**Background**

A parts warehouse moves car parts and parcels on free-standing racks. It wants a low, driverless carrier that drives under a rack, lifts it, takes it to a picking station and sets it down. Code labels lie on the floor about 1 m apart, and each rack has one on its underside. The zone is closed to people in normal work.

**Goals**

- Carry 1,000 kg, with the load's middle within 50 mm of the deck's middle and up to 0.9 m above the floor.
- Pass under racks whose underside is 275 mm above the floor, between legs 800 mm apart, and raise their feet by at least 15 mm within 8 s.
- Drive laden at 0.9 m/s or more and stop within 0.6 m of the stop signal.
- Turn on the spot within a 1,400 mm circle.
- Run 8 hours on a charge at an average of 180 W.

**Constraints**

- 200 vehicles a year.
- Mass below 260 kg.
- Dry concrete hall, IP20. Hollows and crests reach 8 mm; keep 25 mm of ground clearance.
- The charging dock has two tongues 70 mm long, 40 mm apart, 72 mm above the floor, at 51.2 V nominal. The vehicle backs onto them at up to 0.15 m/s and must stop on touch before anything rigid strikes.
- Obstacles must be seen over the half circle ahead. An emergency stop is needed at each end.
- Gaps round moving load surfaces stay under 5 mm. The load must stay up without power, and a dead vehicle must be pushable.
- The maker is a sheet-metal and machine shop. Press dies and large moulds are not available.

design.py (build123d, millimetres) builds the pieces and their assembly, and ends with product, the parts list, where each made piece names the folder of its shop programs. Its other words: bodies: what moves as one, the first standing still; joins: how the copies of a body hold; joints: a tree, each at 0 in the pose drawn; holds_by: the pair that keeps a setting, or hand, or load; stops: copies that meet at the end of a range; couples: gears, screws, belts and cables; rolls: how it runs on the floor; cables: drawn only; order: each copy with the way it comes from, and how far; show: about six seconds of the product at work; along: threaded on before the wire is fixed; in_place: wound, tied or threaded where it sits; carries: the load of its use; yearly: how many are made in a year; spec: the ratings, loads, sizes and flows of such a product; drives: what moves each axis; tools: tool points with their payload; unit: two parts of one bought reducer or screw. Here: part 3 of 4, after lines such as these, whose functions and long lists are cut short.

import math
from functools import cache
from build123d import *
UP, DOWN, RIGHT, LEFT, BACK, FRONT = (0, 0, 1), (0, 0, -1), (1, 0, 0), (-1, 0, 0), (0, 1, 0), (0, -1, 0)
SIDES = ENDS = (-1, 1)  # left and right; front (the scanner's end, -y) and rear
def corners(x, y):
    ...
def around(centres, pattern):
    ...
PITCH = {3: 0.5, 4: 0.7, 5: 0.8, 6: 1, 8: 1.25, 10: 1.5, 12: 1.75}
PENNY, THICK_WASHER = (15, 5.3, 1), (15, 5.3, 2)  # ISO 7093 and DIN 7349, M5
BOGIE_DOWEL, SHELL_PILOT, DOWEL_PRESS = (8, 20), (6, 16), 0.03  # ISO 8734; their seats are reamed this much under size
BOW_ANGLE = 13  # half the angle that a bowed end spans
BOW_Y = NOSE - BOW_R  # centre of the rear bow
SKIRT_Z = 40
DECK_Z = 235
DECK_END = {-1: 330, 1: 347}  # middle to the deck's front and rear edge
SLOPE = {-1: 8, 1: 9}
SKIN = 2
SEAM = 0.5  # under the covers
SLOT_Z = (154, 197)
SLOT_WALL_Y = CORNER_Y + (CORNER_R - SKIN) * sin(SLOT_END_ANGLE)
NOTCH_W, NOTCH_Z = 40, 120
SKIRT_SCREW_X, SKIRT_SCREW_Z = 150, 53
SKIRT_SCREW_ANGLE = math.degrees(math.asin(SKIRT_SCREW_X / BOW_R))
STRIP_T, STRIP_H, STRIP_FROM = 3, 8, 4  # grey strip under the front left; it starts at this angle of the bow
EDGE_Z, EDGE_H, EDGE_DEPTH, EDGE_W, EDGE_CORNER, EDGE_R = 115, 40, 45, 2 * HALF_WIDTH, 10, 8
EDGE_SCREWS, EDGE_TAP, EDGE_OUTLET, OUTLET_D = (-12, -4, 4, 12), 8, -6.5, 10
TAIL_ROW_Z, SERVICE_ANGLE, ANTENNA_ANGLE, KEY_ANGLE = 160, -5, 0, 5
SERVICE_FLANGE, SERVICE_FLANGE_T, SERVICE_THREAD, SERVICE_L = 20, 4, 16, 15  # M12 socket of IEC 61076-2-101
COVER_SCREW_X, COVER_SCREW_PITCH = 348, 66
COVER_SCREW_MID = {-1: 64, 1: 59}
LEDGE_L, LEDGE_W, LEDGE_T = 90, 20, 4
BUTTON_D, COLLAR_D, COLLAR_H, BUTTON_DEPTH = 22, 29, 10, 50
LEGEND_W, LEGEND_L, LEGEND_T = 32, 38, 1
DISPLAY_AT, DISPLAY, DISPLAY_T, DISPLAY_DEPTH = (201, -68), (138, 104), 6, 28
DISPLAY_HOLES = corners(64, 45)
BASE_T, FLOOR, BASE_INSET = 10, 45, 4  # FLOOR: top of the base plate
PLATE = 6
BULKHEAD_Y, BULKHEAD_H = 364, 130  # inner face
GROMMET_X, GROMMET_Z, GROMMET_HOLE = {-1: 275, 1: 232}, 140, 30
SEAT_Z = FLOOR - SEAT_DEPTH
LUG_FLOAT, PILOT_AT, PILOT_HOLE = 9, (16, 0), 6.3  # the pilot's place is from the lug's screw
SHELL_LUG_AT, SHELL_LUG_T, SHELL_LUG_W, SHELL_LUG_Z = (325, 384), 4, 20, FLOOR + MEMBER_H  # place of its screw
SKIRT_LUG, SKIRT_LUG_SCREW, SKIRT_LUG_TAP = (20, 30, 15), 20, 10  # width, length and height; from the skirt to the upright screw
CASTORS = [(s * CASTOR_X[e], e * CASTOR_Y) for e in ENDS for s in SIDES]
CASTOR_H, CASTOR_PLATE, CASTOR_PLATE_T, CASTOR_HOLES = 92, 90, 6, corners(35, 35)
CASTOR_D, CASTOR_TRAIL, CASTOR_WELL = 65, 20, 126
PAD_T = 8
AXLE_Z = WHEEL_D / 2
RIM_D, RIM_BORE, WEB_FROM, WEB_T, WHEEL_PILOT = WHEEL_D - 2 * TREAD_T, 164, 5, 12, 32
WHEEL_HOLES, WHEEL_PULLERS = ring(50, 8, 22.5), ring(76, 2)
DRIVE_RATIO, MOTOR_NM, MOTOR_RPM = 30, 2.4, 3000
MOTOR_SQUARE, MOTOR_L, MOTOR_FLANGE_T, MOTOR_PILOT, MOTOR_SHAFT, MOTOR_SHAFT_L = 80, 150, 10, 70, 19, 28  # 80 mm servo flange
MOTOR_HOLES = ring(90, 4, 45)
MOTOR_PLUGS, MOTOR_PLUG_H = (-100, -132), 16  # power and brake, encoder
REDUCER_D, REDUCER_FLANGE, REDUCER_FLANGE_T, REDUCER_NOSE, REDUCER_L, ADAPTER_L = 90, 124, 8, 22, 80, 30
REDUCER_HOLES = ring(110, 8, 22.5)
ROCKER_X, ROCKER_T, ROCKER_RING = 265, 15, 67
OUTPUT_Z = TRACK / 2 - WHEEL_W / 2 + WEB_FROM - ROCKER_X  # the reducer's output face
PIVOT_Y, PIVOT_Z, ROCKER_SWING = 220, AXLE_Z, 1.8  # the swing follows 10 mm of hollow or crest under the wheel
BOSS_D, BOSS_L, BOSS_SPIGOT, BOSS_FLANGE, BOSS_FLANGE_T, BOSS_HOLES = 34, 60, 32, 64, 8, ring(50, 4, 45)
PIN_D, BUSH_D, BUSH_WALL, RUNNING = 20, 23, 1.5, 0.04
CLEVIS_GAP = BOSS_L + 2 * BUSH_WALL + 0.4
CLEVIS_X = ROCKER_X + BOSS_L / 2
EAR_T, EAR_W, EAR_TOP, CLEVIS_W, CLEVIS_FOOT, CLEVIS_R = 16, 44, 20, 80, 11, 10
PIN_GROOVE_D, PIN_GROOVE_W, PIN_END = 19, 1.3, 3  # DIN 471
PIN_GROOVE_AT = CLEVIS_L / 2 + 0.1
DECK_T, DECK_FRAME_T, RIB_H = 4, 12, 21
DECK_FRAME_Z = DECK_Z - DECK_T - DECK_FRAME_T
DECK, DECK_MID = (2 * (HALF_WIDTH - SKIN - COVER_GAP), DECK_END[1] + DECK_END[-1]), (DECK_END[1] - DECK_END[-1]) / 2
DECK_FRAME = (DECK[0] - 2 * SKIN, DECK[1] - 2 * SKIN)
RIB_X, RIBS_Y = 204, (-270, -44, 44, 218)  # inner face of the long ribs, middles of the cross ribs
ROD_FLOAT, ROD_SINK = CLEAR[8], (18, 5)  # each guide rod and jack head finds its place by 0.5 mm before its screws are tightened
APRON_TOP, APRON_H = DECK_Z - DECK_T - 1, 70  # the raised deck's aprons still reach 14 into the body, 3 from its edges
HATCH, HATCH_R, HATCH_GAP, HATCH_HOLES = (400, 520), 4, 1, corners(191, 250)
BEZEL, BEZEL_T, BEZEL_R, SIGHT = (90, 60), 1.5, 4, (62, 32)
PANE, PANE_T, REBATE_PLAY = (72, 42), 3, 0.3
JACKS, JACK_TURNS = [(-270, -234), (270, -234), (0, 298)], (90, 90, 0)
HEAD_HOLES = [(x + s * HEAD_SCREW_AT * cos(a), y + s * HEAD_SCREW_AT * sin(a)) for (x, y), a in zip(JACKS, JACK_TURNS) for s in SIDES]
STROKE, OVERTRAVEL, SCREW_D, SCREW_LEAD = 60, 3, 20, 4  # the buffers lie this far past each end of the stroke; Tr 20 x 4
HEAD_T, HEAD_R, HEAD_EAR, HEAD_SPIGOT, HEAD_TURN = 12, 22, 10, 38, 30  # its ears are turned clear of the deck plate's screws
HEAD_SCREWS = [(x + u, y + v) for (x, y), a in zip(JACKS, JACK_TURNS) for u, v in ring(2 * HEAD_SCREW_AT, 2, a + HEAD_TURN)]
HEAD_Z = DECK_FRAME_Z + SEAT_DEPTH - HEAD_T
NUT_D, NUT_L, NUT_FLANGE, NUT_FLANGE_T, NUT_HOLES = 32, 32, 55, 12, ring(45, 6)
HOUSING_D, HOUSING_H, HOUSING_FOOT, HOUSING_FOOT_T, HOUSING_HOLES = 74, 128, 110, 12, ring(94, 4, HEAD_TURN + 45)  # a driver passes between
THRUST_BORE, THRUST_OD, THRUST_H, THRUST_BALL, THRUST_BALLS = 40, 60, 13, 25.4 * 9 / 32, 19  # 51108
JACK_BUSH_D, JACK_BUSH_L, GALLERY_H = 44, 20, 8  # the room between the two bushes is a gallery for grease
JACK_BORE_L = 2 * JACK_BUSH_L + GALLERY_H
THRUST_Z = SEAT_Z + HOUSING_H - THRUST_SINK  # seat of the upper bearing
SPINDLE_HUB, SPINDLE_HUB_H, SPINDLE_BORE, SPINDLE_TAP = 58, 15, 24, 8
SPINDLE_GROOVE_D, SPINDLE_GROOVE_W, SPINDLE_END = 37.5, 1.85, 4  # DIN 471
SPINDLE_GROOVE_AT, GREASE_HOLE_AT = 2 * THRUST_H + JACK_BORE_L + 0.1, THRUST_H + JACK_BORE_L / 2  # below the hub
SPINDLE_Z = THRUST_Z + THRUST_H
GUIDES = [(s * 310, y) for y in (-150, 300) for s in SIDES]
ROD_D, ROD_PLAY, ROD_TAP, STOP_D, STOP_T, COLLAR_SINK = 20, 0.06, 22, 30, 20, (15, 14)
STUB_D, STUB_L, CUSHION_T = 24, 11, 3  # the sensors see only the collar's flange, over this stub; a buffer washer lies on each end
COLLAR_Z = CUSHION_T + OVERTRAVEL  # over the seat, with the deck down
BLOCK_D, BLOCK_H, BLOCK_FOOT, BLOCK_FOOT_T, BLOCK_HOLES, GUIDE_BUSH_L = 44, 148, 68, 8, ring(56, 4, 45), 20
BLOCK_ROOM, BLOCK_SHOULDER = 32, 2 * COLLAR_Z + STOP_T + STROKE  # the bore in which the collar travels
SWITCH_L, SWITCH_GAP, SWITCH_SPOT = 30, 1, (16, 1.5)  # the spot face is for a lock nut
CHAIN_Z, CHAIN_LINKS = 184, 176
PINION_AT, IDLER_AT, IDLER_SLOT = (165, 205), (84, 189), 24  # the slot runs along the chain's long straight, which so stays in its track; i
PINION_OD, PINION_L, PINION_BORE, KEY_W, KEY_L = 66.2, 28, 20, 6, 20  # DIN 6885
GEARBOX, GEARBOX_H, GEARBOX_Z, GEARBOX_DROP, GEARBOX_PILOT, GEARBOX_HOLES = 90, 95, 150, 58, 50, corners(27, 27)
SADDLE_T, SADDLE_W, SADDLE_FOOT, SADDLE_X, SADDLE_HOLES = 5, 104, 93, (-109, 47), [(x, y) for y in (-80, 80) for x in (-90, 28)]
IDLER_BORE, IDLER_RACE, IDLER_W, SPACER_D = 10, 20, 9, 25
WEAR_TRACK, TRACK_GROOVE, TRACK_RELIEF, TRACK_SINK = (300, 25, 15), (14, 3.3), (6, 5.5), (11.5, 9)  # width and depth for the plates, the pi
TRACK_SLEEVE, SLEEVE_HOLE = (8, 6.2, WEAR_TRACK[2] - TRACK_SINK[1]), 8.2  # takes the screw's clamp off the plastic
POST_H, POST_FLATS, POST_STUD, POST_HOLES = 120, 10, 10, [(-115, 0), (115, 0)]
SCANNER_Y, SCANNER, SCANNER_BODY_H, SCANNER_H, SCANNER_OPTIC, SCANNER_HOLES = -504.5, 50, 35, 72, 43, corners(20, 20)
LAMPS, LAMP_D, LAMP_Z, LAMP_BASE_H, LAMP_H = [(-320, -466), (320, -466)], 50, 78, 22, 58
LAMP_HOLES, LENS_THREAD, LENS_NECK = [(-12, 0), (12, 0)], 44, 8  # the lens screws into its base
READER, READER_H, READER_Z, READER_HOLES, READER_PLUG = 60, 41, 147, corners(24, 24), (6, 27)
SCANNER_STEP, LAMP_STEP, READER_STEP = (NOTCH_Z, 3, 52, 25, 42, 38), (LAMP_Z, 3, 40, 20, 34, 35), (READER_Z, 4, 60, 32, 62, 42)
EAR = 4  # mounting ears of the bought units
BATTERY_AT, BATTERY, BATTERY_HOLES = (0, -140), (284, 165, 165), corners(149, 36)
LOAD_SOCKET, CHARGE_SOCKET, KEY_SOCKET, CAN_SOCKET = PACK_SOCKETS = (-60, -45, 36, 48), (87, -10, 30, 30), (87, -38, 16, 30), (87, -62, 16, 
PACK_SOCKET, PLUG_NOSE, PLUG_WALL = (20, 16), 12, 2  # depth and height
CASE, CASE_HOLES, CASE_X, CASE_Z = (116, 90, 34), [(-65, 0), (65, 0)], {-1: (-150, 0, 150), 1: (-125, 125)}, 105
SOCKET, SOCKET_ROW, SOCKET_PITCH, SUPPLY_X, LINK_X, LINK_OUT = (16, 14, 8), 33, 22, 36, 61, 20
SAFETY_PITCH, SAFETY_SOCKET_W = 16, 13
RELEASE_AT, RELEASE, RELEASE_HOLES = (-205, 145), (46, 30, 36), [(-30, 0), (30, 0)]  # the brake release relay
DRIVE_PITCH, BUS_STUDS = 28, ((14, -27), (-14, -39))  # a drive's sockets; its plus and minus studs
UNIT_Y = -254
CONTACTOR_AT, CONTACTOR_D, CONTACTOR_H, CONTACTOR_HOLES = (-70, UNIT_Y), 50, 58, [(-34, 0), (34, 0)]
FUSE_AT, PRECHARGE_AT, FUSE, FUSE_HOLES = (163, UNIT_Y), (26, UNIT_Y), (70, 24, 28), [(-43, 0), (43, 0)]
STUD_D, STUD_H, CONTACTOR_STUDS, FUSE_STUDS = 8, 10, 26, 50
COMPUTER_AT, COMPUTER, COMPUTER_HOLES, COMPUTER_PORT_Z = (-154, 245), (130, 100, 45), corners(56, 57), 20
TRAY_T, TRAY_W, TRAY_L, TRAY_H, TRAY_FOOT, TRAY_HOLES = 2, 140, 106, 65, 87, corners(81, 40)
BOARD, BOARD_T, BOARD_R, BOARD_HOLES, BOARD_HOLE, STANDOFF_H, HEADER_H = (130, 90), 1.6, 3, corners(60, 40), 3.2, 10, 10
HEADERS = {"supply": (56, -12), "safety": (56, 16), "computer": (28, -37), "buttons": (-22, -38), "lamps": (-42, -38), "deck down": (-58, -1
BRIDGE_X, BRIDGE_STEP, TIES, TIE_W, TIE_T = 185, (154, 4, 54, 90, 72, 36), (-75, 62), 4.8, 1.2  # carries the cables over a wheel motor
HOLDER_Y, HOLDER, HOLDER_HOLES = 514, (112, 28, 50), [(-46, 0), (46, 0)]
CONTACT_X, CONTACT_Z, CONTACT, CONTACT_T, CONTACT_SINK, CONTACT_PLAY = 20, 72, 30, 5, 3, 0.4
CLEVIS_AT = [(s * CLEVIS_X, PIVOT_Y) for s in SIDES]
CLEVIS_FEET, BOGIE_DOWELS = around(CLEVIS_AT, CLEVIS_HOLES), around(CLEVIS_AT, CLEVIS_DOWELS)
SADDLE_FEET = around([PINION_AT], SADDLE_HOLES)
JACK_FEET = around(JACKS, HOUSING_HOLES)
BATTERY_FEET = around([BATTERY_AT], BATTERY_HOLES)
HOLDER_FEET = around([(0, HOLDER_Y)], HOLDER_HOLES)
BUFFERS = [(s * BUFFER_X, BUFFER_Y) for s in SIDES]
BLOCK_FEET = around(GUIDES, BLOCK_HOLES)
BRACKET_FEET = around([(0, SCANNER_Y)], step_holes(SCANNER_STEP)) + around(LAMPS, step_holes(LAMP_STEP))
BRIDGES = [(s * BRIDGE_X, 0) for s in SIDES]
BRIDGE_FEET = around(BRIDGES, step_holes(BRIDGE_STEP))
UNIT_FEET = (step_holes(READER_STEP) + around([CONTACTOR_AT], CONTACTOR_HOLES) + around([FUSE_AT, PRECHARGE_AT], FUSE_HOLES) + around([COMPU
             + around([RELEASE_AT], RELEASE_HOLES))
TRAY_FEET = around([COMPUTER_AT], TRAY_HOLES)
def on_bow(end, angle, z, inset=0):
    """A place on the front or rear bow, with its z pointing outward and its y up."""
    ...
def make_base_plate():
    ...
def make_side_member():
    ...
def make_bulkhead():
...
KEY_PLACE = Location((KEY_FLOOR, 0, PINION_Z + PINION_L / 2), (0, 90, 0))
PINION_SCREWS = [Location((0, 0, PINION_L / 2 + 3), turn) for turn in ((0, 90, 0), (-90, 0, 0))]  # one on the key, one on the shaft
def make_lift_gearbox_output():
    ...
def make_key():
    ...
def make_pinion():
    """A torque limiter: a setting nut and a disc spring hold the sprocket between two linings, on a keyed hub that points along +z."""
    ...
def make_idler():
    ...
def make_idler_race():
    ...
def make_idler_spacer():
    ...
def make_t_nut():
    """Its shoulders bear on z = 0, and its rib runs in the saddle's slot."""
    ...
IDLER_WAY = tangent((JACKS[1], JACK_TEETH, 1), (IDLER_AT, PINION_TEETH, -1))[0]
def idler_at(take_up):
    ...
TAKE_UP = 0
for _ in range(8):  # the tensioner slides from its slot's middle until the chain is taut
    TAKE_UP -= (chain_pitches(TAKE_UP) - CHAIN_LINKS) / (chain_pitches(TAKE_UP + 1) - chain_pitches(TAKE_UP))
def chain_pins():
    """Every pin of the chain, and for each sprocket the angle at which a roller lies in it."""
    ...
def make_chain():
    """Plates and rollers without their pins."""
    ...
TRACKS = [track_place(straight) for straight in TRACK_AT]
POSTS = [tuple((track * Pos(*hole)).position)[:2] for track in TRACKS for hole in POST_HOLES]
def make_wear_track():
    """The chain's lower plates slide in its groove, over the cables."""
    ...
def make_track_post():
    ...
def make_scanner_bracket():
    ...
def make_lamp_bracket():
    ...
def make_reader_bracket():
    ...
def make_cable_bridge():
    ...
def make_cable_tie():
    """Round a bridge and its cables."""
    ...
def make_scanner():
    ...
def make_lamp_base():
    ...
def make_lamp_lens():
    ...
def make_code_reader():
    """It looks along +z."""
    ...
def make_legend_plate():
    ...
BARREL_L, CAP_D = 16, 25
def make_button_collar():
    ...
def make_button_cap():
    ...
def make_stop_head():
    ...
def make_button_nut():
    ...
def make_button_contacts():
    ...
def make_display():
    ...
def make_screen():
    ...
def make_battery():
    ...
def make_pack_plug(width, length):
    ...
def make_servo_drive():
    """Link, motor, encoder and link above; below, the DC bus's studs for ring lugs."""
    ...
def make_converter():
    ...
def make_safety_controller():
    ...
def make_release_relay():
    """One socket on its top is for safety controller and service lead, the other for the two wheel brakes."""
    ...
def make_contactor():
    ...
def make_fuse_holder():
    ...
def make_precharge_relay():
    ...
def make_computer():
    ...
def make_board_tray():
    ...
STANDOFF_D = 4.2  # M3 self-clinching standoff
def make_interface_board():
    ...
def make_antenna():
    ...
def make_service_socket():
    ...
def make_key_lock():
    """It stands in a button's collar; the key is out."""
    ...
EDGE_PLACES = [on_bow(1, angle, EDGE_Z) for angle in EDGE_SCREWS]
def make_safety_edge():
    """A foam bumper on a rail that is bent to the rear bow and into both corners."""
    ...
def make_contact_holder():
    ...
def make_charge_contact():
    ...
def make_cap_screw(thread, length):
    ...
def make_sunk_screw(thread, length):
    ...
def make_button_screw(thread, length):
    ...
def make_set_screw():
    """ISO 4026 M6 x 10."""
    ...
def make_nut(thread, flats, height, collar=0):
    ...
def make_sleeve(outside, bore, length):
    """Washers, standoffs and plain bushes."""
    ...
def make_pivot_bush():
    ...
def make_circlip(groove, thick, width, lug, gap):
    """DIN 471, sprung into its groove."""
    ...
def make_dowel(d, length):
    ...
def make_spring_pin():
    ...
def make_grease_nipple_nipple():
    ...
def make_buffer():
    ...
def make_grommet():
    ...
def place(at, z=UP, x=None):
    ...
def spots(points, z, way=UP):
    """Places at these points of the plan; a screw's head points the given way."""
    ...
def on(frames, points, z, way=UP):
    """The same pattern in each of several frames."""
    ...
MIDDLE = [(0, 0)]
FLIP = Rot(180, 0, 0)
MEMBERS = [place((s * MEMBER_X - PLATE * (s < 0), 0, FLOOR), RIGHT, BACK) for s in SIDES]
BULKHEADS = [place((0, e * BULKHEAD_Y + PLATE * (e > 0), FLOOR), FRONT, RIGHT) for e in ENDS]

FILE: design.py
SEATS = [Location((x, y, FLOOR), (0, 0, 180)) for x, y in CASTORS[:2]]
SKIRT_SCREWS = [(e, s * SKIRT_SCREW_ANGLE, SKIRT_SCREW_Z) for e in ENDS for s in SIDES]
SKIRT_LUGS = [on_bow(e, angle, FLOOR, SKIN + 0.03) * Rot(-90, 0, 0) for e, angle, _ in SKIRT_SCREWS]
SERVICE, ANTENNA, KEY_SWITCH = [on_bow(1, angle, TAIL_ROW_Z) for angle in (SERVICE_ANGLE, ANTENNA_ANGLE, KEY_ANGLE)]
COVERS = {e: Location((0, e * DECK_END[e], DECK_Z), (0, 0, 180 * (e > 0))) * Rot(SLOPE[e], 0, 0) for e in ENDS}
LEDGES = [COVERS[e] * Pos(s * COVER_SCREW_X, -COVER_SCREW_MID[e], -SKIN - LEDGE_T) for e in ENDS for s in SIDES]
LUG_SCREWS = corners(*SHELL_LUG_AT)
FRAME_LUGS = [place((x, y, SHELL_LUG_Z - PLATE * (x * y > 0)), (0, 0, x * y), (x, 0, 0)) for x, y in LUG_SCREWS]
SHELL_LUGS = [place((x, y, SHELL_LUG_Z), UP, (x, 0, 0)) for x, y in LUG_SCREWS]
PANEL = {e: on([COVERS[e]], BUTTONS[e], 0) for e in ENDS}
PUSHERS, STOPS = PANEL[-1][:-1] + PANEL[1][:-1], [PANEL[e][-1] for e in ENDS]
DISPLAY_PLACE = COVERS[1] * Pos(*DISPLAY_AT)

AXLES = [place((s * ROCKER_X, 0, AXLE_Z), (s, 0, 0), (0, 0, -s)) for s in SIDES]
WHEELS = [axle * Pos(0, 0, OUTPUT_Z - WEB_FROM) for axle in AXLES]
PIVOTS = [place((s * ROCKER_X, PIVOT_Y, PIVOT_Z), (s, 0, 0), (0, 0, -s)) for s in SIDES]
PINS = [place((s * CLEVIS_X, PIVOT_Y, PIVOT_Z), (s, 0, 0), BACK) for s in SIDES]
CLEVISES = [Location((x, y, SEAT_Z), (0, 0, 180 * (x < 0))) for x, y in CLEVIS_AT]
GEARBOX_PLACE = Pos(*PINION_AT, GEARBOX_Z)
SERVOS = [axle * Pos(0, 0, -REDUCER_L) for axle in AXLES] + [GEARBOX_PLACE * GEARBOX_MOTOR]

SPROCKET_TURNS = chain_pins()[1]
SPINDLES = [Location((*at, SPINDLE_Z), (0, 0, SPROCKET_TURNS[k])) for at, k in zip(JACKS, (0, 1, 4))]
HOUSINGS = [Location((x, y, SEAT_Z), (0, 0, 180 * (x > 0))) for x, y in JACKS]
HEADS = [Location((*at, HEAD_Z), (0, 0, turn + HEAD_TURN)) for at, turn in zip(JACKS, JACK_TURNS)]
THRUSTS = [seat for x, y in JACKS for seat in (Pos(x, y, THRUST_Z), Pos(x, y, THRUST_Z - JACK_BORE_L) * FLIP)]
PINION = GEARBOX_PLACE * Rot(0, 0, SPROCKET_TURNS[3])
SPROCKET = PINION * Pos(0, 0, CHAIN_Z - GEARBOX_Z) * FLIP
IDLER = [idler_at(TAKE_UP)]
BLOCKS = spots(GUIDES, SEAT_Z)
SWITCHES = [BLOCKS[2] * at * Pos(0, 0, (STOP_D - BLOCK_D) / 2 + SWITCH_GAP) * FLIP for at in SWITCH_PLACES]

CASES = {e: [place((x, e * BULKHEAD_Y, CASE_Z), (0, -e, 0), (e, 0, 0)) for x in CASE_X[e]] for e in ENDS}
DRIVERS, (SAFETY, CONVERTER) = CASES[-1], CASES[1]
READERS = [Pos(0, 0, READER_Z - READER_STEP[1]) * Rot(0, 180, 0), Pos(0, 0, READER_Z)]
PACK_Z = FLOOR + BATTERY[2] + PACK_SOCKET[1] / 2
PACK_MOUTHS = [Pos(BATTERY_AT[0] + x, BATTERY_AT[1] + y, PACK_Z) for x, y, *_ in PACK_SOCKETS]
TRAY_Z = FLOOR + TRAY_H
BOARD_Z = TRAY_Z - TRAY_T + STANDOFF_H
CONTACTS = [place((s * CONTACT_X, HOLDER_Y + HOLDER[1] / 2 - CONTACT_SINK, CONTACT_Z), BACK, RIGHT) for s in SIDES]

if __name__ == "__main__":
    side_member, castor_seat, skirt_lug, frame_lug = make_side_member(), make_castor_seat(), make_skirt_lug(), make_frame_lug()
    cover_ledge, shell_lug, long_rib, cross_rib = make_cover_ledge(), make_shell_lug(), make_long_rib(), make_cross_rib()
    castor_plate, castor_fork, castor_wheel = make_castor_plate(), make_castor_fork(), make_castor_wheel()
    rocker, rocker_boss, castor_pad, pivot_bush = make_rocker(), make_rocker_boss(), make_castor_pad(), make_pivot_bush()
    pivot_bracket, pivot_pin, pin_clip, set_screw = make_pivot_bracket(), make_pivot_pin(), make_circlip(PIN_GROOVE_D, 1.2, 2.6, 4, 3.6), make_set_screw()
    buffer, grease_nipple, wear_track, track_post = make_buffer(), make_grease_nipple_nipple(), make_wear_track(), make_track_post()
    servo_motor, servo_shaft, wheel_core, tread = make_servo_motor(), make_servo_shaft(), make_wheel_core(), make_tread()
    wheel_reducer, reducer_input, reducer_output = make_wheel_reducer(), make_reducer_input(), make_wheel_reducer_output()
    jack_housing, jack_spindle, jack_head, spring_pin = make_jack_housing(), make_jack_spindle(), make_jack_head(), make_spring_pin()
    lead_screw, lead_nut = make_lead_screw(), make_lead_nut()
    thrust_race, thrust_balls, thrust_washer = make_thrust_housing_washer(), make_thrust_balls(), make_thrust_shaft_washer()
    spindle_clip = make_circlip(SPINDLE_GROOVE_D, 1.75, 4.4, 6, 5.6)
    guide_block, guide_rod, stop_collar, proximity_switch = make_guide_block(), make_guide_rod(), make_stop_collar(), make_proximity_switch()
    lamp_bracket, lamp_base, lamp_lens, code_reader = make_lamp_bracket(), make_lamp_base(), make_lamp_lens(), make_code_reader()
    legend_plate, button_collar, button_cap, stop_head = make_legend_plate(), make_button_collar(), make_button_cap(), make_stop_head()
    button_nut, button_contacts, servo_drive, grommet, charge_contact = make_button_nut(), make_button_contacts(), make_servo_drive(), make_grommet(), make_charge_contact()
    cable_bridge, cable_tie, side_apron, end_apron, finger_guard = make_cable_bridge(), make_cable_tie(), make_side_apron(), make_end_apron(), make_finger_guard()

    assembly = Compound(children=[
        Location((0, 0, FLOOR - BASE_T)) * make_base_plate(),  # Base plate-1
        *[at * side_member for at in MEMBERS],  # Side member
        BULKHEADS[0] * make_bulkhead(),  # Bulkhead-1
        BULKHEADS[1] * make_rear_bulkhead(),  # Rear bulkhead-1
        *[at * castor_seat for at in SEATS],  # Castor seat
        *[at * frame_lug for at in FRAME_LUGS],  # Frame lug
        *[at * make_dowel(*SHELL_PILOT) for at in on(SHELL_LUGS, [PILOT_AT], -PLATE)],  # Shell pilot
        *[at * make_dowel(*BOGIE_DOWEL) for at in spots(BOGIE_DOWELS, FLOOR - BASE_T)],  # Bogie dowel
        Location((0, -BOW_Y, SKIRT_Z - SEAM - STRIP_H), (0, 0, -90 - BOW_ANGLE)) * make_edge_strip(),  # Edge strip-1
        *[at * grommet for e, frame in zip(ENDS, BULKHEADS) for at in on([frame], [(s * GROMMET_X[e], GROMMET_Z - FLOOR) for s in SIDES], PLATE / 2)],  # Grommet

        *[at * castor_plate for at in spots(CASTORS, 0)],  # Castor plate
        *[at * castor_fork for at in spots(CASTORS, 0)],  # Castor fork
        *[place((x, y + CASTOR_TRAIL, CASTOR_D / 2), RIGHT) * castor_wheel for x, y in CASTORS],  # Castor wheel
        *[at * make_cap_screw(8, 25) for at in spots(around(CASTORS, CASTOR_HOLES), CASTOR_H - CASTOR_PLATE_T, DOWN)],  # Castor screw
        *[at * make_nut(8, 13, 6.8, 2.4) for pair, thick in ((CASTORS[:2], PLATE), (CASTORS[2:], PAD_T)) for at in spots(around(pair, CASTOR_HOLES), CASTOR_H + thick)],  # Castor nut

        *[place((s * ROCKER_X - ROCKER_T * (s < 0), 0, AXLE_Z), RIGHT, BACK) * rocker for s in SIDES],  # Rocker
        *[at * rocker_boss for at in PIVOTS],  # Rocker boss
        *[at * make_cap_screw(6, 20) for at in on(PIVOTS, BOSS_HOLES, ROCKER_T + BOSS_FLANGE_T)],  # Boss screw
        *[at * castor_pad for at in spots(CASTORS[2:], CASTOR_H)],  # Castor pad
        *[at * end * pivot_bush for at in PIVOTS for end in (FLIP, Pos(0, 0, BOSS_L))],  # Pivot bush
        *[at * pivot_bracket for at in CLEVISES],  # Pivot bracket
        *[at * pivot_pin for at in PINS],  # Pivot pin
        *[at * end * Pos(0, 0, PIN_GROOVE_AT) * pin_clip for at in PINS for end in (FLIP, Pos())],  # Pin circlip
        *[at * set_screw for at in on(CLEVISES, [(-(CLEVIS_GAP + EAR_T) / 2, 0)], PIVOT_Z - SEAT_Z + (PIN_D - RUNNING) / 2 + 10)],  # Pin set screw
        *[at * make_cap_screw(8, 20) for at in spots(CLEVIS_FEET, SEAT_Z + CLEVIS_FOOT)],  # Pivot bracket screw
        *[at * buffer for at in spots(BUFFERS, FLOOR)],  # Droop buffer
        *[at * wheel_reducer for at in AXLES],  # Wheel reducer
        *[at * reducer_input for at in SERVOS[:2]],  # Wheel reducer input
        *[at * reducer_output for at in AXLES],  # Wheel reducer output
        *[at * make_cap_screw(6, 20) for at in on(AXLES, REDUCER_HOLES, -REDUCER_FLANGE_T, DOWN)],  # Reducer screw
        *[at * servo_motor for at in SERVOS],  # Servo motor
        *[at * servo_shaft for at in SERVOS],  # Servo shaft
        *[at * CLAMP_SCREW * make_cap_screw(5, 20) for at in SERVOS],  # Clamp screw
        *[at * make_cap_screw(5, 20) for at in on(SERVOS, MOTOR_HOLES, -MOTOR_FLANGE_T, DOWN)],  # Motor screw
        *[at * wheel_core for at in WHEELS],  # Wheel core
        *[at * tread for at in WHEELS],  # Tread
        *[at * make_cap_screw(6, 25) for at in on(WHEELS, WHEEL_HOLES, WEB_FROM + WEB_T)],  # Wheel screw

        *[at * jack_housing for at in HOUSINGS],  # Jack housing
        *[at * side * grease_nipple for at in HOUSINGS for side in NIPPLE_PLACES],  # Grease nipple
        *[at * Pos(0, 0, -z) * make_sleeve(JACK_BUSH_D, THRUST_BORE, JACK_BUSH_L) for at in spots(JACKS, THRUST_Z) for z in (JACK_BORE_L, JACK_BUSH_L)],  # Jack bush
        *[at * thrust_race for at in THRUSTS],  # Thrust ball bearing housing washer
        *[at * thrust_balls for at in THRUSTS],  # Thrust ball bearing balls
        *[at * thrust_washer for at in THRUSTS],  # Thrust ball bearing shaft washer
        *[at * jack_spindle for at in SPINDLES],  # Jack spindle
        *[at * spindle_clip for at in on(SPINDLES, MIDDLE, -SPINDLE_GROOVE_AT, DOWN)],  # Spindle circlip
        *[at * lead_nut for at in on(SPINDLES, MIDDLE, SPINDLE_HUB_H)],  # Lead nut
        *[at * make_button_screw(5, 20) for at in on(SPINDLES, NUT_HOLES, SPINDLE_HUB_H + NUT_FLANGE_T)],  # Lead nut screw
        *[at * lead_screw for at in HEADS],  # Lead screw
        *[at * jack_head for at in HEADS],  # Jack head
        *[at * spring_pin for at in on(HEADS, MIDDLE, HEAD_T / 2, BACK)],  # Cross pin
        *[at * make_cap_screw(6, 20) for at in spots(JACK_FEET, SEAT_Z + HOUSING_FOOT_T)],  # Jack foot screw

        Location((*PINION_AT, FLOOR)) * make_lift_saddle(),  # Lift saddle-1

        *[at * make_cap_screw(8, 14) for at in spots(SADDLE_FEET, FLOOR + SADDLE_T)],  # Saddle screw
        GEARBOX_PLACE * make_lift_gearbox(),  # Lift gearbox-1
        SERVOS[2] * make_lift_gearbox_input(),  # Lift gearbox input-1
        PINION * make_lift_gearbox_output(),  # Lift gearbox output-1
        *[at * make_cap_screw(6, 16) for at in on([GEARBOX_PLACE], GEARBOX_HOLES, SADDLE_T)],  # Gearbox screw
        PINION * KEY_PLACE * make_key(),  # Key-1
        SPROCKET * make_pinion(),  # Drive sprocket-1
        *[SPROCKET * at * Pos(0, 0, tip + 10) * set_screw for at, tip in zip(PINION_SCREWS, (KEY_FLOOR + KEY_W, (PINION_BORE - RUNNING) / 2))],  # Sprocket set screw
        Location((*IDLER[0], GEARBOX_Z + SADDLE_T)) * make_idler_spacer(),  # Tensioner spacer-1
        Location((*IDLER[0], CHAIN_Z)) * make_idler_race(),  # Tensioner race-1
        Location((*IDLER[0], CHAIN_Z), (0, 0, SPROCKET_TURNS[2])) * make_idler(),  # Tensioner sprocket-1
        Location((*IDLER[0], CHAIN_Z + IDLER_W / 2)) * make_cap_screw(10, 50),  # Tensioner screw-1
        Location((*IDLER[0], GEARBOX_Z), (0, 0, IDLER_WAY)) * make_t_nut(),  # Tensioner nut-1
        Location((0, 0, CHAIN_Z)) * make_chain(),  # Lift chain-1
        *[at * track_post for at in spots(POSTS, FLOOR)],  # Track post
        *[at * Pos(0, 0, FLOOR + POST_H) * wear_track for at in TRACKS],  # Wear track
        *[at * make_sleeve(*TRACK_SLEEVE) for at in spots(POSTS, FLOOR + POST_H)],  # Track sleeve
        *[at * make_button_screw(6, 16) for at in spots(POSTS, FLOOR + POST_H + WEAR_TRACK[2] - TRACK_SINK[1])],  # Track screw

        *[at * guide_block for at in BLOCKS],  # Guide block
        *[at * Pos(0, 0, z) * make_sleeve(BUSH_D, ROD_D, GUIDE_BUSH_L) for at in BLOCKS for z in (BLOCK_SHOULDER + 1, BLOCK_H - GUIDE_BUSH_L - 1)],  # Guide bush
        *[at * make_cap_screw(6, 16) for at in spots(BLOCK_FEET, SEAT_Z + BLOCK_FOOT_T)],  # Guide block screw
        *[at * guide_rod for at in spots(GUIDES, SEAT_Z + COLLAR_Z + STOP_T)],  # Guide rod
        *[at * stop_collar for at in spots(GUIDES, SEAT_Z + COLLAR_Z)],  # Stop collar
        *[at * make_sleeve(STUB_D, COLLAR_SINK[0], CUSHION_T) for at in spots(GUIDES, SEAT_Z + OVERTRAVEL)],  # Lower lift buffer
        *[at * make_sleeve(STOP_D, ROD_D + 1, CUSHION_T) for at in spots(GUIDES, SEAT_Z + COLLAR_Z + STOP_T)],  # Upper lift buffer
        *[at * make_cap_screw(8, 20) for at in spots(GUIDES, SEAT_Z + COLLAR_Z + COLLAR_SINK[1], DOWN)],  # Collar screw
        *[at * proximity_switch for at in SWITCHES],  # Lift sensor
        *[BLOCKS[2] * at * Pos(0, 0, -SWITCH_SPOT[1]) * make_nut(8, 13, 4) for at in SWITCH_PLACES],  # Lift sensor nut

        Location((0, 0, DECK_FRAME_Z)) * make_deck_frame(),  # Deck frame-1
        *[place((s * RIB_X, 0, DECK_FRAME_Z - RIB_H / 2), (s, 0, 0), BACK) * long_rib for s in SIDES],  # Long rib
        *[place((0, y - DECK_FRAME_T / 2, DECK_FRAME_Z - RIB_H / 2), BACK, RIGHT) * cross_rib for y in RIBS_Y],  # Cross rib
        *[Location((0, 0, DECK_FRAME_Z), (0, 0, 180 * (e < 0))) * finger_guard for e in ENDS],  # Finger guard
        *[place((s * DECK_FRAME[0] / 2, DECK_MID, APRON_TOP), (s, 0, 0), (0, s, 0)) * side_apron for s in SIDES],  # Side apron
        place((0, DECK_MID - DECK_FRAME[1] / 2, APRON_TOP), FRONT, RIGHT) * end_apron,  # Front apron-1
        place((0, DECK_MID + DECK_FRAME[1] / 2, APRON_TOP), BACK, LEFT) * end_apron,  # Rear apron-1
        *[at * make_button_screw(8, 20) for at in spots(GUIDES, DECK_Z - DECK_T - ROD_SINK[1])],  # Guide rod screw
        *[at * make_button_screw(8, 20) for at in spots(HEAD_SCREWS, DECK_Z - DECK_T - ROD_SINK[1])],  # Jack head screw
        Location((0, 0, DECK_Z - DECK_T)) * make_deck_plate(),  # Deck plate-1
        *[at * make_sunk_screw(5, 12) for at in spots(HEAD_HOLES, DECK_Z)],  # Deck screw
        Location((0, 0, DECK_Z - DECK_T)) * make_hatch(),  # Hatch-1
        *[at * make_sunk_screw(4, 12) for at in spots(HATCH_HOLES, DECK_Z)],  # Hatch screw
        Location((0, 0, DECK_Z - BEZEL_T)) * make_window_bezel(),  # Window bezel-1
        Location((0, 0, DECK_Z - BEZEL_T - PANE_T)) * make_window_pane(),  # Window pane-1

        Location((0, 0, 0)) * make_left_side_skin(),  # Left side skin-1
        Location((0, 0, 0)) * make_right_side_skin(),  # Right side skin-1
        Location((0, 0, 0)) * make_front_skirt(),  # Front skirt-1
        Location((0, 0, 0)) * make_brow(),  # Brow-1
        Location((0, 0, 0)) * make_rear_skirt(),  # Rear skirt-1
        Location((0, 0, SLOT_Z[0] - SKIN)) * make_slot_floor(),  # Slot floor-1
        place((0, -SLOT_WALL_Y, sum(SLOT_Z) / 2), BACK, RIGHT) * make_slot_wall(),  # Slot wall-1
        Location((0, 0, SLOT_Z[1])) * make_slot_roof(),  # Slot roof-1
        *[at * cover_ledge for at in LEDGES],  # Cover ledge
        *[at * shell_lug for at in SHELL_LUGS],  # Shell lug
        *[at * make_sleeve(*THICK_WASHER) for at in spots(LUG_SCREWS, SHELL_LUG_Z + SHELL_LUG_T)],  # Shell washer
        *[at * make_cap_screw(5, 12) for at in spots(LUG_SCREWS, SHELL_LUG_Z + SHELL_LUG_T + THICK_WASHER[2])],  # Shell screw
        *[at * skirt_lug for at in SKIRT_LUGS],  # Skirt lug
        *[at * make_sleeve(*THICK_WASHER) for at in on(SKIRT_LUGS, [(0, SKIRT_LUG_SCREW)], -BASE_T, DOWN)],  # Skirt lug washer
        *[at * make_button_screw(5, 20) for at in on(SKIRT_LUGS, [(0, SKIRT_LUG_SCREW)], -BASE_T - THICK_WASHER[2], DOWN)],  # Skirt lug screw
        *[on_bow(*at) * make_button_screw(4, 8) for at in SKIRT_SCREWS],  # Skirt screw
        Location((0, 0, 0)) * make_safety_edge(),  # Safety edge-1
        *[at * make_cap_screw(4, 8) for at in on(EDGE_PLACES, MIDDLE, -SKIN, DOWN)],  # Safety edge screw
        ANTENNA * make_antenna(),  # Antenna-1
        ANTENNA * FLIP * Pos(0, 0, SKIN + 0.02) * make_nut(12, 18, 6),  # Antenna nut-1
        SERVICE * make_service_socket(),  # Service socket-1
        SERVICE * FLIP * Pos(0, 0, SKIN + 0.02) * make_nut(SERVICE_THREAD, 19, 3),  # Service socket nut-1
        KEY_SWITCH * Pos(0, 0, -LEGEND_T) * button_collar,  # Main switch collar-1
        KEY_SWITCH * Pos(0, 0, -LEGEND_T) * make_key_lock(),  # Main switch lock-1
        KEY_SWITCH * Pos(0, 0, -0.05) * button_nut,  # Main switch nut-1
        KEY_SWITCH * Pos(0, 0, -LEGEND_T) * button_contacts,  # Main switch contacts-1
        COVERS[-1] * make_front_cover(),  # Front cover-1
        COVERS[1] * make_rear_cover(),  # Rear cover-1
        *[at * make_button_screw(4, 8) for e in ENDS for at in on([COVERS[e]], COVER_HOLES[e], 0)],  # Cover screw
        *[at * legend_plate for at in PUSHERS + STOPS],  # Legend plate
        *[at * button_collar for at in PUSHERS],  # Button collar
        PUSHERS[0] * button_cap,  # Start button-1
        PUSHERS[1] * button_cap,  # Halt button-1
        PUSHERS[2] * button_cap,  # Power button-1
        *[at * button_nut for at in PUSHERS],  # Button nut
        *[at * button_contacts for at in PUSHERS],  # Button contacts
        *[at * button_collar for at in STOPS],  # Emergency stop collar
        *[at * stop_head for at in STOPS],  # Emergency stop button
        *[at * button_nut for at in STOPS],  # Emergency stop nut
        *[at * button_contacts for at in STOPS],  # Emergency stop contacts
        DISPLAY_PLACE * make_display(),  # Display-1
        DISPLAY_PLACE * make_screen(),  # Display screen-1
        *[at * make_cap_screw(3, 6) for at in on([DISPLAY_PLACE], DISPLAY_HOLES, -SKIN, DOWN)],  # Display screw

        Location((0, SCANNER_Y, FLOOR)) * make_scanner_bracket(),  # Scanner bracket-1
        Location((0, SCANNER_Y, NOTCH_Z)) * make_scanner(),  # Laser scanner-1
        *[at * make_cap_screw(3, 8) for at in spots(around([(0, SCANNER_Y)], SCANNER_HOLES), NOTCH_Z - SCANNER_STEP[1], DOWN)],  # Scanner screw
        *[at * lamp_bracket for at in spots(LAMPS, FLOOR)],  # Lamp bracket
        *[at * lamp_base for at in spots(LAMPS, LAMP_Z)],  # Lamp base
        *[at * lamp_lens for at in spots(LAMPS, LAMP_Z)],  # Lamp lens
        *[at * make_cap_screw(3, 8) for at in spots(around(LAMPS, LAMP_HOLES), LAMP_Z - LAMP_STEP[1], DOWN)],  # Lamp screw
        *[at * make_cap_screw(5, 10) for at in spots(BRACKET_FEET, FLOOR + LAMP_STEP[1])],  # Bracket screw
        Location((0, 0, FLOOR)) * make_reader_bracket(),  # Reader bracket-1
        *[at * code_reader for at in READERS],  # Code reader
        *[at * make_cap_screw(4, 45) for at in on(READERS, READER_HOLES[::3], READER_H)],  # Reader screw

        Location((*BATTERY_AT, FLOOR)) * make_battery(),  # Battery-1
        *[at * make_cap_screw(6, 12) for at in spots(BATTERY_FEET, FLOOR + EAR)],  # Battery screw
        PACK_MOUTHS[0] * make_pack_plug(*LOAD_SOCKET[2:]),  # Battery plug-1
        PACK_MOUTHS[1] * make_pack_plug(*CHARGE_SOCKET[2:]),  # Charge plug-1
        *[at * make_pack_plug(*KEY_SOCKET[2:]) for at in PACK_MOUTHS[2:]],  # Signal plug
        *[at * servo_drive for at in DRIVERS],  # Servo drive
        SAFETY * make_safety_controller(),  # Safety controller-1
        CONVERTER * make_converter(),  # Converter-1
        *[at * make_cap_screw(5, 10) for at in on([*DRIVERS, SAFETY, CONVERTER], CASE_HOLES, EAR)],  # Case screw
        Location((*CONTACTOR_AT, FLOOR)) * make_contactor(),  # Contactor-1
        Location((*FUSE_AT, FLOOR)) * make_fuse_holder(),  # Main fuse-1
        Location((*PRECHARGE_AT, FLOOR)) * make_precharge_relay(),  # Precharge relay-1
        Location((*RELEASE_AT, FLOOR)) * make_release_relay(),  # Brake release relay-1
        Location((*COMPUTER_AT, FLOOR)) * make_computer(),  # Navigation computer-1
        *[at * make_cap_screw(5, 10) for at in spots(UNIT_FEET, FLOOR + EAR)],  # Unit screw
        Location((*COMPUTER_AT, FLOOR)) * make_board_tray(),  # Board tray-1
        *[at * make_cap_screw(5, 10) for at in spots(TRAY_FEET, FLOOR + TRAY_T)],  # Tray screw
        *[at * make_sleeve(STANDOFF_D, 3, STANDOFF_H) for at in spots(around([COMPUTER_AT], BOARD_HOLES), TRAY_Z - TRAY_T)],  # Standoff
        Location((*COMPUTER_AT, BOARD_Z)) * make_interface_board(),  # Interface board-1
        *[at * make_cap_screw(3, 6) for at in spots(around([COMPUTER_AT], BOARD_HOLES), BOARD_Z + BOARD_T)],  # Board screw
        *[at * cable_bridge for at in spots(BRIDGES, FLOOR)],  # Cable bridge
        *[at * make_cap_screw(5, 10) for at in spots(BRIDGE_FEET, FLOOR + BRIDGE_STEP[1])],  # Bridge screw
        *[at * cable_tie for at in spots(around(BRIDGES, [(0, y) for y in TIES]), BRIDGE_STEP[0])],  # Cable tie
        Location((0, HOLDER_Y, FLOOR)) * make_contact_holder(),  # Contact holder-1
        *[at * make_sleeve(18, 6.4, 1.6) for at in spots(HOLDER_FEET, FLOOR + HOLDER[2])],  # Holder washer
        *[at * make_cap_screw(6, 60) for at in spots(HOLDER_FEET, FLOOR + HOLDER[2] + 1.6)],  # Holder screw
        *[at * charge_contact for at in CONTACTS],  # Charge contact
        *[at * make_sunk_screw(5, 40) for at in on(CONTACTS, MIDDLE, CONTACT_T)],  # Contact screw
        *[at * make_nut(5, 8, 4.7) for at in on(CONTACTS, MIDDLE, 0, DOWN)],  # Contact clamp nut
        *[at * make_sleeve(*PENNY) for at in on(CONTACTS, MIDDLE, CONTACT_SINK - HOLDER[1], DOWN)],  # Contact washer
        *[at * make_nut(5, 8, 4.7) for at in on(CONTACTS, MIDDLE, CONTACT_SINK - HOLDER[1] - 1, DOWN)],  # Contact nut
        *[at * make_nut(5, 8, 2.5) for at in on(CONTACTS, MIDDLE, CONTACT_SINK - HOLDER[1] - 1 - 4.7, DOWN)],  # Terminal nut
    ])


def copies(name, count, lot=0):
    """The names of so many copies of a piece; lot 1 gives the next so many."""
    return [f"{name}-{lot * count + k + 1}" for k in range(count)]


def each(lot, *names):
    return [f"{name}-{lot + 1}" for name in names]


def put(names, way=UP, travel=250):
    return {"put": [names] if isinstance(names, str) else names, "from": list(way), "travel": travel}


def group(name, steps, way=UP, travel=250):
    """Built on the bench, then fitted as one."""
    return [{"group": name, "steps": [{"put": steps[0]}, *steps[1:]]}, put("@" + name, way, travel)]


def axis(at):
    return tuple(round(v, 6) for v in at.z_axis.direction)


def back(way):
    return tuple(-v for v in way)


def made(name, material, finish, **more):
    return {name: {"folder": name.lower().replace(" ", "_"), "material": material, "finish": finish, **more}}


def bought(sold_as, material, *parts, **more):
    """parts: name, finish, grams, and the threads if it has any."""
    return {name: {"bought": sold_as, "material": material, "finish": finish, "grams": grams, **more, **({"threads": threads[0]} if threads else {})} for name, finish, grams, *threads in parts}


def standard(size, *names, finish=None):
    lock = ", with a nylon patch" * (size.startswith(("ISO4762", "ISO7380", "ISO10642", "ISO4026")) and finish != "brass")
    return {name: {"bought": size + lock, **({"finish": finish} if finish else {})} for name in names}


def thread(d, start, end, male=False, pitch=None):
    return {"male": male, "d": d, "pitch": pitch or PITCH[d], "from": list(start), "to": list(end)}


def tapped(d, points, start, end, frame=Pos()):
    return [thread(d, *[(frame * Pos(x, y, z)).position for z in (start, end)]) for x, y in points]


STEEL, STRONG, SHEET, ALUMINIUM = "mild steel S235", "structural steel S355", "steel DC01", "aluminium 6061-T6"
ORANGE, GREY, ZINC = "#d4532f paint", "#34363a paint", "zinc steel"
HANDS, SIDE_SKINS = ("left", "right"), ("Left side skin-1", "Right side skin-1")
CORNER_NAMES = ("front left", "front right", "rear left", "rear right")
CROSS_WALLS = ["Bulkhead-1", "Rear bulkhead-1"]
APRONS = ["Side apron-1", "Side apron-2", "Front apron-1", "Rear apron-1"]
PACK_PLUGS = ["Battery plug-1", "Charge plug-1", "Signal plug-1", "Signal plug-2"]
JACK_NAMES = ("left jack", "right jack", "rear jack")
BARREL = [thread(BUTTON_D, (0, 0, -1), (0, 0, 2 - BARREL_L), True, 1.5)]
BARREL_NUT = [thread(BUTTON_D, (0, 0, -SKIN), (0, 0, -SKIN - 6), pitch=1.5)]
LENS_SEAT = (0, 0, LAMP_BASE_H), (0, 0, LAMP_BASE_H - LENS_NECK)
CLAMP_THREAD = tapped(5, MIDDLE, -CLAMP_GRIP - CLAMP_SLIT / 2, -22, CLAMP_SCREW)
JACK_DEGREES = 360 / SCREW_LEAD  # of a nut, for each mm of lift
WHEEL_NM = round(MOTOR_NM * DRIVE_RATIO * 0.9)


def castor_steps(k):
    return [put(each(k, "Castor plate", "Castor fork", "Castor wheel"), DOWN, 100), put(copies("Castor screw", 4, k), DOWN, 90), put(copies("Castor nut", 4, k), UP, 60)]


def bogie_steps(k):
    out, hand = (SIDES[k], 0, 0), HANDS[k]
    inward = back(out)
    return [
        *group(hand + " bogie", [
            each(k, "Rocker"), put(each(k, "Castor pad"), DOWN, 60), put(each(k, "Rocker boss"), out, 60), put(copies("Boss screw", 4, k), out, 70),
            put(copies("Pivot bush", 2, k)[0], inward, 30), put(copies("Pivot bush", 2, k)[1], out, 30),
            put(each(k, "Wheel reducer", "Wheel reducer input", "Wheel reducer output"), inward, 120), put(copies("Reducer screw", 8, k), inward, 120),
            put(each(k, "Servo motor", "Servo shaft"), inward, 60), put(copies("Motor screw", 4, k), inward, 180), put(each(k, "Clamp screw"), BACK, 60),
            put(each(k, "Pivot bracket"), DOWN, 120), put(each(k, "Pivot pin"), out, 120),
            put(copies("Pin circlip", 2, k)[0], inward, 15), put(copies("Pin circlip", 2, k)[1], out, 15), put(each(k, "Pin set screw"), UP, 90),
            *group(hand + " wheel", [each(k, "Wheel core"), {"put": each(k, "Tread"), "in_place": "poured"}], out, 60),
            put(copies("Wheel screw", 8, k), out, 60), *castor_steps(2 + k)]),
        put(copies("Pivot bracket screw", 4, k))]


def jack_steps(k):
    upper, lower = [each(2 * k + n, "Thrust ball bearing housing washer", "Thrust ball bearing balls", "Thrust ball bearing shaft washer") for n in (0, 1)]
    return [
        *group(JACK_NAMES[k], [
            each(k, "Jack housing"), put(copies("Grease nipple", 2, k), axis(HOUSINGS[k] * NIPPLE_PLACES[0]), 30), *[put(bush, UP, 70) for bush in copies("Jack bush", 2, k)],
            put(upper, UP, 30), put(each(k, "Jack spindle"), UP, 100), put(lower, DOWN, 100), put(each(k, "Spindle circlip"), DOWN, 100),
            put(each(k, "Lead nut", "Lead screw"), UP, 150), put(copies("Lead nut screw", 6, k), UP, 60), put(each(k, "Jack head"), UP, 30), put(each(k, "Cross pin"), axis(HEADS[k] * Rot(90, 0, 0)), 100)]),
        put(copies("Jack foot screw", 4, k))]


def guide_steps(k):
    sensors = [put(copies("Lift sensor", 2), BACK, 30), put(copies("Lift sensor nut", 2), BACK, 60)] * (k == 2)
    return [
        *group(CORNER_NAMES[k] + " guide", [
            each(k, "Guide block"), put(copies("Guide bush", 2, k)[0], DOWN, 120), put(copies("Guide bush", 2, k)[1], UP, 40), put(each(k, "Guide rod")),
            *group(CORNER_NAMES[k] + " collar", [each(k, "Stop collar"), put(each(k, "Upper lift buffer"), UP, 10), put(each(k, "Lower lift buffer"), DOWN, 10)], DOWN, 40),
            put(each(k, "Collar screw"), DOWN, 50), *sensors]),
        put(copies("Guide block screw", 4, k))]


def skirt_steps():
    """What is screwed to the shell before it is lowered onto the frame."""
    lugs = [step for k, at in enumerate(SKIRT_SCREWS) for out in [axis(on_bow(*at))] for step in (put(each(k, "Skirt lug"), back(out), 20), put(each(k, "Skirt screw"), out, 40))]
    fittings = [step for at, outside, insides in ((ANTENNA, ["Antenna-1"], ["Antenna nut-1"]), (SERVICE, ["Service socket-1"], ["Service socket nut-1"]),
                                                  (KEY_SWITCH, ["Main switch collar-1", "Main switch lock-1"], ["Main switch nut-1", "Main switch contacts-1"]))
                for step in (put(outside, axis(at), 40), *[put(inside, back(axis(at)), 60) for inside in insides])]
    return [*lugs, *fittings, put("Safety edge-1", axis(on_bow(1, EDGE_OUTLET, EDGE_Z)), 30), *[put(each(k, "Safety edge screw"), back(axis(at)), 40) for k, at in enumerate(EDGE_PLACES)]]


def cover_steps(k, buttons):
    out = axis(COVERS[ENDS[k]])
    inward = back(out)
    steps = [[("Front cover-1", "Rear cover-1")[k]]]
    for legend, kind, n, cap in [(n, "Button", n, cap) for n, cap in buttons] + [(3 + k, "Emergency stop", k, f"Emergency stop button-{k + 1}")]:
        steps += [put(each(legend, "Legend plate"), out, 50), put([*each(n, kind + " collar"), cap], out, 60), put(each(n, kind + " nut"), inward, 60), put(each(n, kind + " contacts"), inward, 50)]
    if k:
        steps += [put(["Display-1", "Display screen-1"], out, 70), put(copies("Display screw", 4), inward, 60)]
    return [*group(("front cover", "rear cover")[k], steps, out, 120), put(copies("Cover screw", 4, k), out, 60)]


def contact_steps(k):
    return group(HANDS[k] + " contact", [each(k, "Charge contact"), put(each(k, "Contact screw"), BACK, 60), put(each(k, "Contact clamp nut"), FRONT, 50)], BACK, 60)


def lamp_steps(k):
    return group(HANDS[k] + " lamp", [each(k, "Lamp base", "Lamp lens"), put(each(k, "Lamp bracket"), DOWN, 30), put(copies("Lamp screw", 2, k), DOWN, 50)])


# Cables

def cable(d, colour, *corners_, ends_on="chassis"):
    """Straight runs from corner to corner, each corner rounded to a little over three diameters."""
    points = [Vector(p) for p in corners_]
    ways = [(b - a).normalized() for a, b in zip(points, points[1:])]
    through = [("chassis", points[0], ways[0])]
    for corner, before, after in zip(points[1:], ways, ways[1:]):
        reach = 3.3 * d * math.tan(math.radians(before.get_angle(after)) / 2)
        through += [("chassis", corner - before * reach, before), ("chassis", corner + after * reach, after)]
    through.append((ends_on, points[-1], ways[-1]))
    return {"d": d, "finish": colour + " rubber", "through": [[body, [round(v, 2) for v in at], [round(v, 3) for v in way]] for body, at, way in through]}


def lanes(side, *diameters):
    """Side by side on a cable bridge, from its inner edge: x and z of each cable."""
    edges = [BRIDGE_X - BRIDGE_STEP[2] / 2 + 1 + sum(diameters[:k]) + 0.4 * k for k in range(len(diameters))]
    return [(side * (edge + d / 2), BRIDGE_STEP[0] + d / 2 + 0.3) for edge, d in zip(edges, diameters)]


def lane(place_, *ys):
    return [(place_[0], y, place_[1]) for y in ys]


def grommet_way(end, side, x, z, *ys):
    return lane((side * GROMMET_X[end] + x, GROMMET_Z + z), *ys)


def terminal(button, drop):
    """Out of the back of a button's contact block."""
    return [(button * Pos(5, 0, -BUTTON_DEPTH - z)).position for z in (0, drop)]


def header(name, rise):
    """Up from one of the interface board's headers; its plug is left out."""
    x, y = [a + b for a, b in zip(COMPUTER_AT, HEADERS[name])]
    return [(x, y, BOARD_Z + BOARD_T + z) for z in (HEADER_H, rise)]


MOTOR_WIRE, POWER_WIRE, ENCODER_WIRE, SIGNAL_WIRE, THIN_WIRE, CORE_WIRE = 8, 6, 6, 5, 3.5, 2.4  # outside diameters
FACE_Y, UPPER, LOWER = BULKHEAD_Y - CASE[2] - SOCKET[2], CASE_Z + SOCKET_ROW, CASE_Z - SOCKET_ROW  # the cases' sockets
LEAD_Y, LOOP_Y = FACE_Y - 37, FACE_Y - 50  # a cable leaves its plug straight for 30 at least
SAFETY_X, CONVERTER_X = CASE_X[1]
LINK_Y, OUTER_LINK = BULKHEAD_Y - LINK_OUT, CONVERTER_X + LINK_X
PLUS, MINUS = [[(drive * Pos(*stud, CASE[2] + STUD_H)).position for drive in DRIVERS] for stud in BUS_STUDS]  # the tips of the DC bus's studs
PACK_FRONT, PACK_SIDE, OVER_LANES = BATTERY_AT[1] - BATTERY[1] / 2 - 11.5, BATTERY[0] / 2 + 22, 178  # where the battery's leads run down
OVER_RELAY, OVER_SUPPLY = 131, 152
FUSE_IN, FUSE_OUT, FUSE_Z = FUSE_AT[0] + FUSE_STUDS / 2, FUSE_AT[0] - FUSE_STUDS / 2, FLOOR + FUSE[2] + STUD_H
STUD_Z, CONTACTOR_SIDE = FLOOR + CONTACTOR_H + STUD_H - 2, (CONTACTOR_STUDS + STUD_D) / 2
PORT_Y, PORT_Z = COMPUTER[1] / 2 + 4, FLOOR + COMPUTER_PORT_Z
LEFT_LANES = lanes(-1, ENCODER_WIRE, MOTOR_WIRE, ENCODER_WIRE, *[SIGNAL_WIRE] * 5)
RIGHT_LANES = lanes(1, ENCODER_WIRE, MOTOR_WIRE, ENCODER_WIRE, MOTOR_WIRE, THIN_WIRE, THIN_WIRE, SIGNAL_WIRE, SIGNAL_WIRE, THIN_WIRE)
PLUGS = [[(servo * Pos(0, MOTOR_SQUARE / 2 + MOTOR_PLUG_H, z)).position for z in MOTOR_PLUGS] for servo in SERVOS]
LAMP_OUT = [(x, y + LAMP_D / 2, LAMP_Z + 9) for x, y in LAMPS]


def port(k, end, *beyond):
    """One of the computer's sockets, and the way to it."""
    return lane((COMPUTER_AT[0] + k * SOCKET_PITCH, PORT_Z), *beyond, COMPUTER_AT[1] + end * PORT_Y)


def from_pack(socket, offset, x):
    """Straight out of one of the battery's plugs, as far as x."""
    y = BATTERY_AT[1] + socket[1] + offset
    return [(BATTERY_AT[0] + socket[0] + socket[3], y, PACK_Z), (x, y, PACK_Z)]


def down_pack_front(offset, x, z):
    """A lead of the battery plug, over the lid and down."""
    return [*from_pack(LOAD_SOCKET, offset, x), (x, PACK_FRONT, PACK_Z), (x, PACK_FRONT, z)]


def down_pack_side(socket, offset, run):
    """From one of the small plugs onto the right bridge."""
    plug, corner = from_pack(socket, offset, PACK_SIDE)
    return [plug, corner, (PACK_SIDE, corner[1], OVER_LANES), (run[0], corner[1], OVER_LANES), *lane(run, -104)]


def from_drive(k, socket, reach=LEAD_Y):
    """Out of a servo drive's socket: 0 and 3 are its links, 1 the encoder's, 2 the motor's."""
    return lane((CASE_X[-1][k] + (socket - 1.5) * DRIVE_PITCH, UPPER), -FACE_Y, -reach)


def past_saddle(run, y):
    """From the right bridge, well clear of the chain."""
    turn = 90 - 0.3 * (run[0] - BRIDGE_X)
    return [*lane(run, turn), *lane((run[0] + 30, run[1]), turn + 50, y)]


def safety_socket(k, lead=LEAD_Y):
    """Into one of the safety controller's sockets."""
    return lane((SAFETY_X + k * SAFETY_PITCH, UPPER), lead, FACE_Y)


def over_board(k, run):
    """From the left bridge to the safety controller."""
    return [*lane(run, 130), *lane((safety_socket(k)[0][0] + 4, run[1]), 190, 240), *safety_socket(k)]


def to_relay(side, offset):
    """Down into the brake release relay: its left socket takes the supplies, its right one the brakes."""
    return [(RELEASE_AT[0] + side * SOCKET_PITCH / 2, RELEASE_AT[1] + offset, z) for z in (OVER_RELAY, FLOOR + RELEASE[2] + SOCKET[2])]


def beside(plug, drop, y):
    """A second lead out of a wheel motor's plug."""
    return lane((plug.X, plug.Z - drop), plug.Y, y)


def to_wheel_motor(k, run, turn, plug):
    """A loop behind the motor, which swings with the rocker."""
    return [*lane(run, turn), (PLUGS[k][plug].X, turn, PLUGS[k][plug].Z), PLUGS[k][plug]]


def from_skirt(at, *depths):
    """Inward from something on the rear skirt."""
    return [(at * Pos(0, 0, -depth)).position for depth in depths]


# Rails
#   51.2 V, 60 A   battery -> 60 A fuse -> contactor -> DC bus of the three drives (10 mm2, ring lugs); the battery's minus goes to the bus
#                  the precharge relay bridges the contactor through 22 ohm (2.7 A at most) for half a second before it closes
#                  the main switch's key opens the BMS's output, and all rails are dead
#   51.2 V, 5 A    battery -> 10 A fuse -> converter (1.5 mm2), which the power button switches on
#   58.4 V, 20 A   charging contacts -> the battery's charge port (4 mm2), dead until the BMS switches it
#   24 V, 5 A      converter -> interface board (6.3 A fuse), which fuses it out to the computer (2.5 A), the safety controller (4 A), lamps and switches (0.5 A)
#   24 V, 1.5 A    a hand-held pack on the service socket -> brake release relay, whose coil it pulls in -> both wheel brakes, so that a dead robot can be pushed
#   5 V and 3.3 V  made on the interface board for its CAN transceiver and its controller
# Loads and inputs
#   wheel and lift motors, 19 A, 38 A peak   one servo drive each (60 A peak), orange cable; the lift's 24 V spring brake by two cores of it
#   wheel brakes, 24 V, 0.7 A each           the brake release relay, black cables: at rest two of its contacts join them to the safety controller's brake output, pulled in to the service socket;
#                                            its third contact then opens the stop circuit, so that the drives can't start
#   motor encoders                           their drive, green cable; the wheels' also the safety controller's speed and direction monitor, thin green cables
#   drives, battery                          CAN, 24 V and two torque-off channels from the safety controller, violet cable and links
#   two emergency stops                      two channels each of the safety controller, yellow cables; it cuts the drives' torque and drops the contactor and the brakes
#   laser scanner, safety edge               two channels each, yellow cables; the drives brake and lose their torque, and the contactor stays in; the monitor trips over 0.15 m/s in reverse
#   contactor and precharge relay            two outputs of the safety controller, which reads the contactor's mirror contact, one yellow cable
#   start and halt buttons, lift sensors     inputs of the interface board; start also resets the safety controller
#   lamps, sounder                           outputs of the interface board
#   code readers, display, antenna           the computer, which feeds them by their data cables
CABLES = [
    # Traction supply
    cable(POWER_WIRE, "red", *down_pack_front(8, 54, STUD_Z), (FUSE_IN, UNIT_Y, STUD_Z), (FUSE_IN, UNIT_Y, FUSE_Z)),
    cable(POWER_WIRE, "red", (FUSE_OUT, UNIT_Y, FUSE_Z), (FUSE_OUT, UNIT_Y, STUD_Z), (CONTACTOR_AT[0] + CONTACTOR_SIDE, UNIT_Y, STUD_Z)),
    cable(POWER_WIRE, "red", (CONTACTOR_AT[0] - CONTACTOR_SIDE, UNIT_Y, STUD_Z), (PLUS[0].X, UNIT_Y, STUD_Z), PLUS[0] + (0, 28, 0), PLUS[0]),

    cable(POWER_WIRE, "black", *down_pack_front(-8, 38, MINUS[2].Z), *lane((94, MINUS[2].Z), PACK_FRONT, MINUS[2].Y + 26), MINUS[2] + (0, 26, 0), MINUS[2]),
    *[cable(POWER_WIRE, colour, a + (STUD_D / 2, -6, 0), b + (-STUD_D / 2, -6, 0)) for colour, studs in (("red", PLUS), ("black", MINUS)) for a, b in zip(studs, studs[1:])],
    cable(THIN_WIRE, "red", *[(x, UNIT_Y, FUSE_Z - 4) for x in (FUSE_OUT - STUD_D / 2, PRECHARGE_AT[0] + (FUSE_STUDS + STUD_D) / 2)]),
    cable(THIN_WIRE, "red", *lane((PRECHARGE_AT[0] - FUSE_STUDS / 2, FUSE_Z - 4), UNIT_Y - STUD_D / 2, UNIT_Y - 20), PLUS[1] + (0, 20, 0), PLUS[1]),
    # Converter, charging and main switch
    cable(THIN_WIRE, "red", *lane((FUSE_AT[0], FUSE_Z - 4), UNIT_Y + STUD_D / 2, UNIT_Y + 26), (RIGHT_LANES[4][0], UNIT_Y + 26, FUSE_Z - 4), *lane(RIGHT_LANES[4], -150),
          *past_saddle(RIGHT_LANES[4], 272), *lane((CONVERTER_X + SUPPLY_X - 3, UPPER), LEAD_Y - 3, FACE_Y)),
    cable(THIN_WIRE, "black", MINUS[2] + (STUD_D / 2, -4, 0), *lane((RIGHT_LANES[5][0], MINUS[2].Z), MINUS[2].Y - 4, -300), (RIGHT_LANES[5][0], -275, STUD_Z + 5), *lane(RIGHT_LANES[5], -150),
          *past_saddle(RIGHT_LANES[5], 277), *lane((CONVERTER_X + SUPPLY_X + 3, UPPER), LEAD_Y + 3, FACE_Y)),
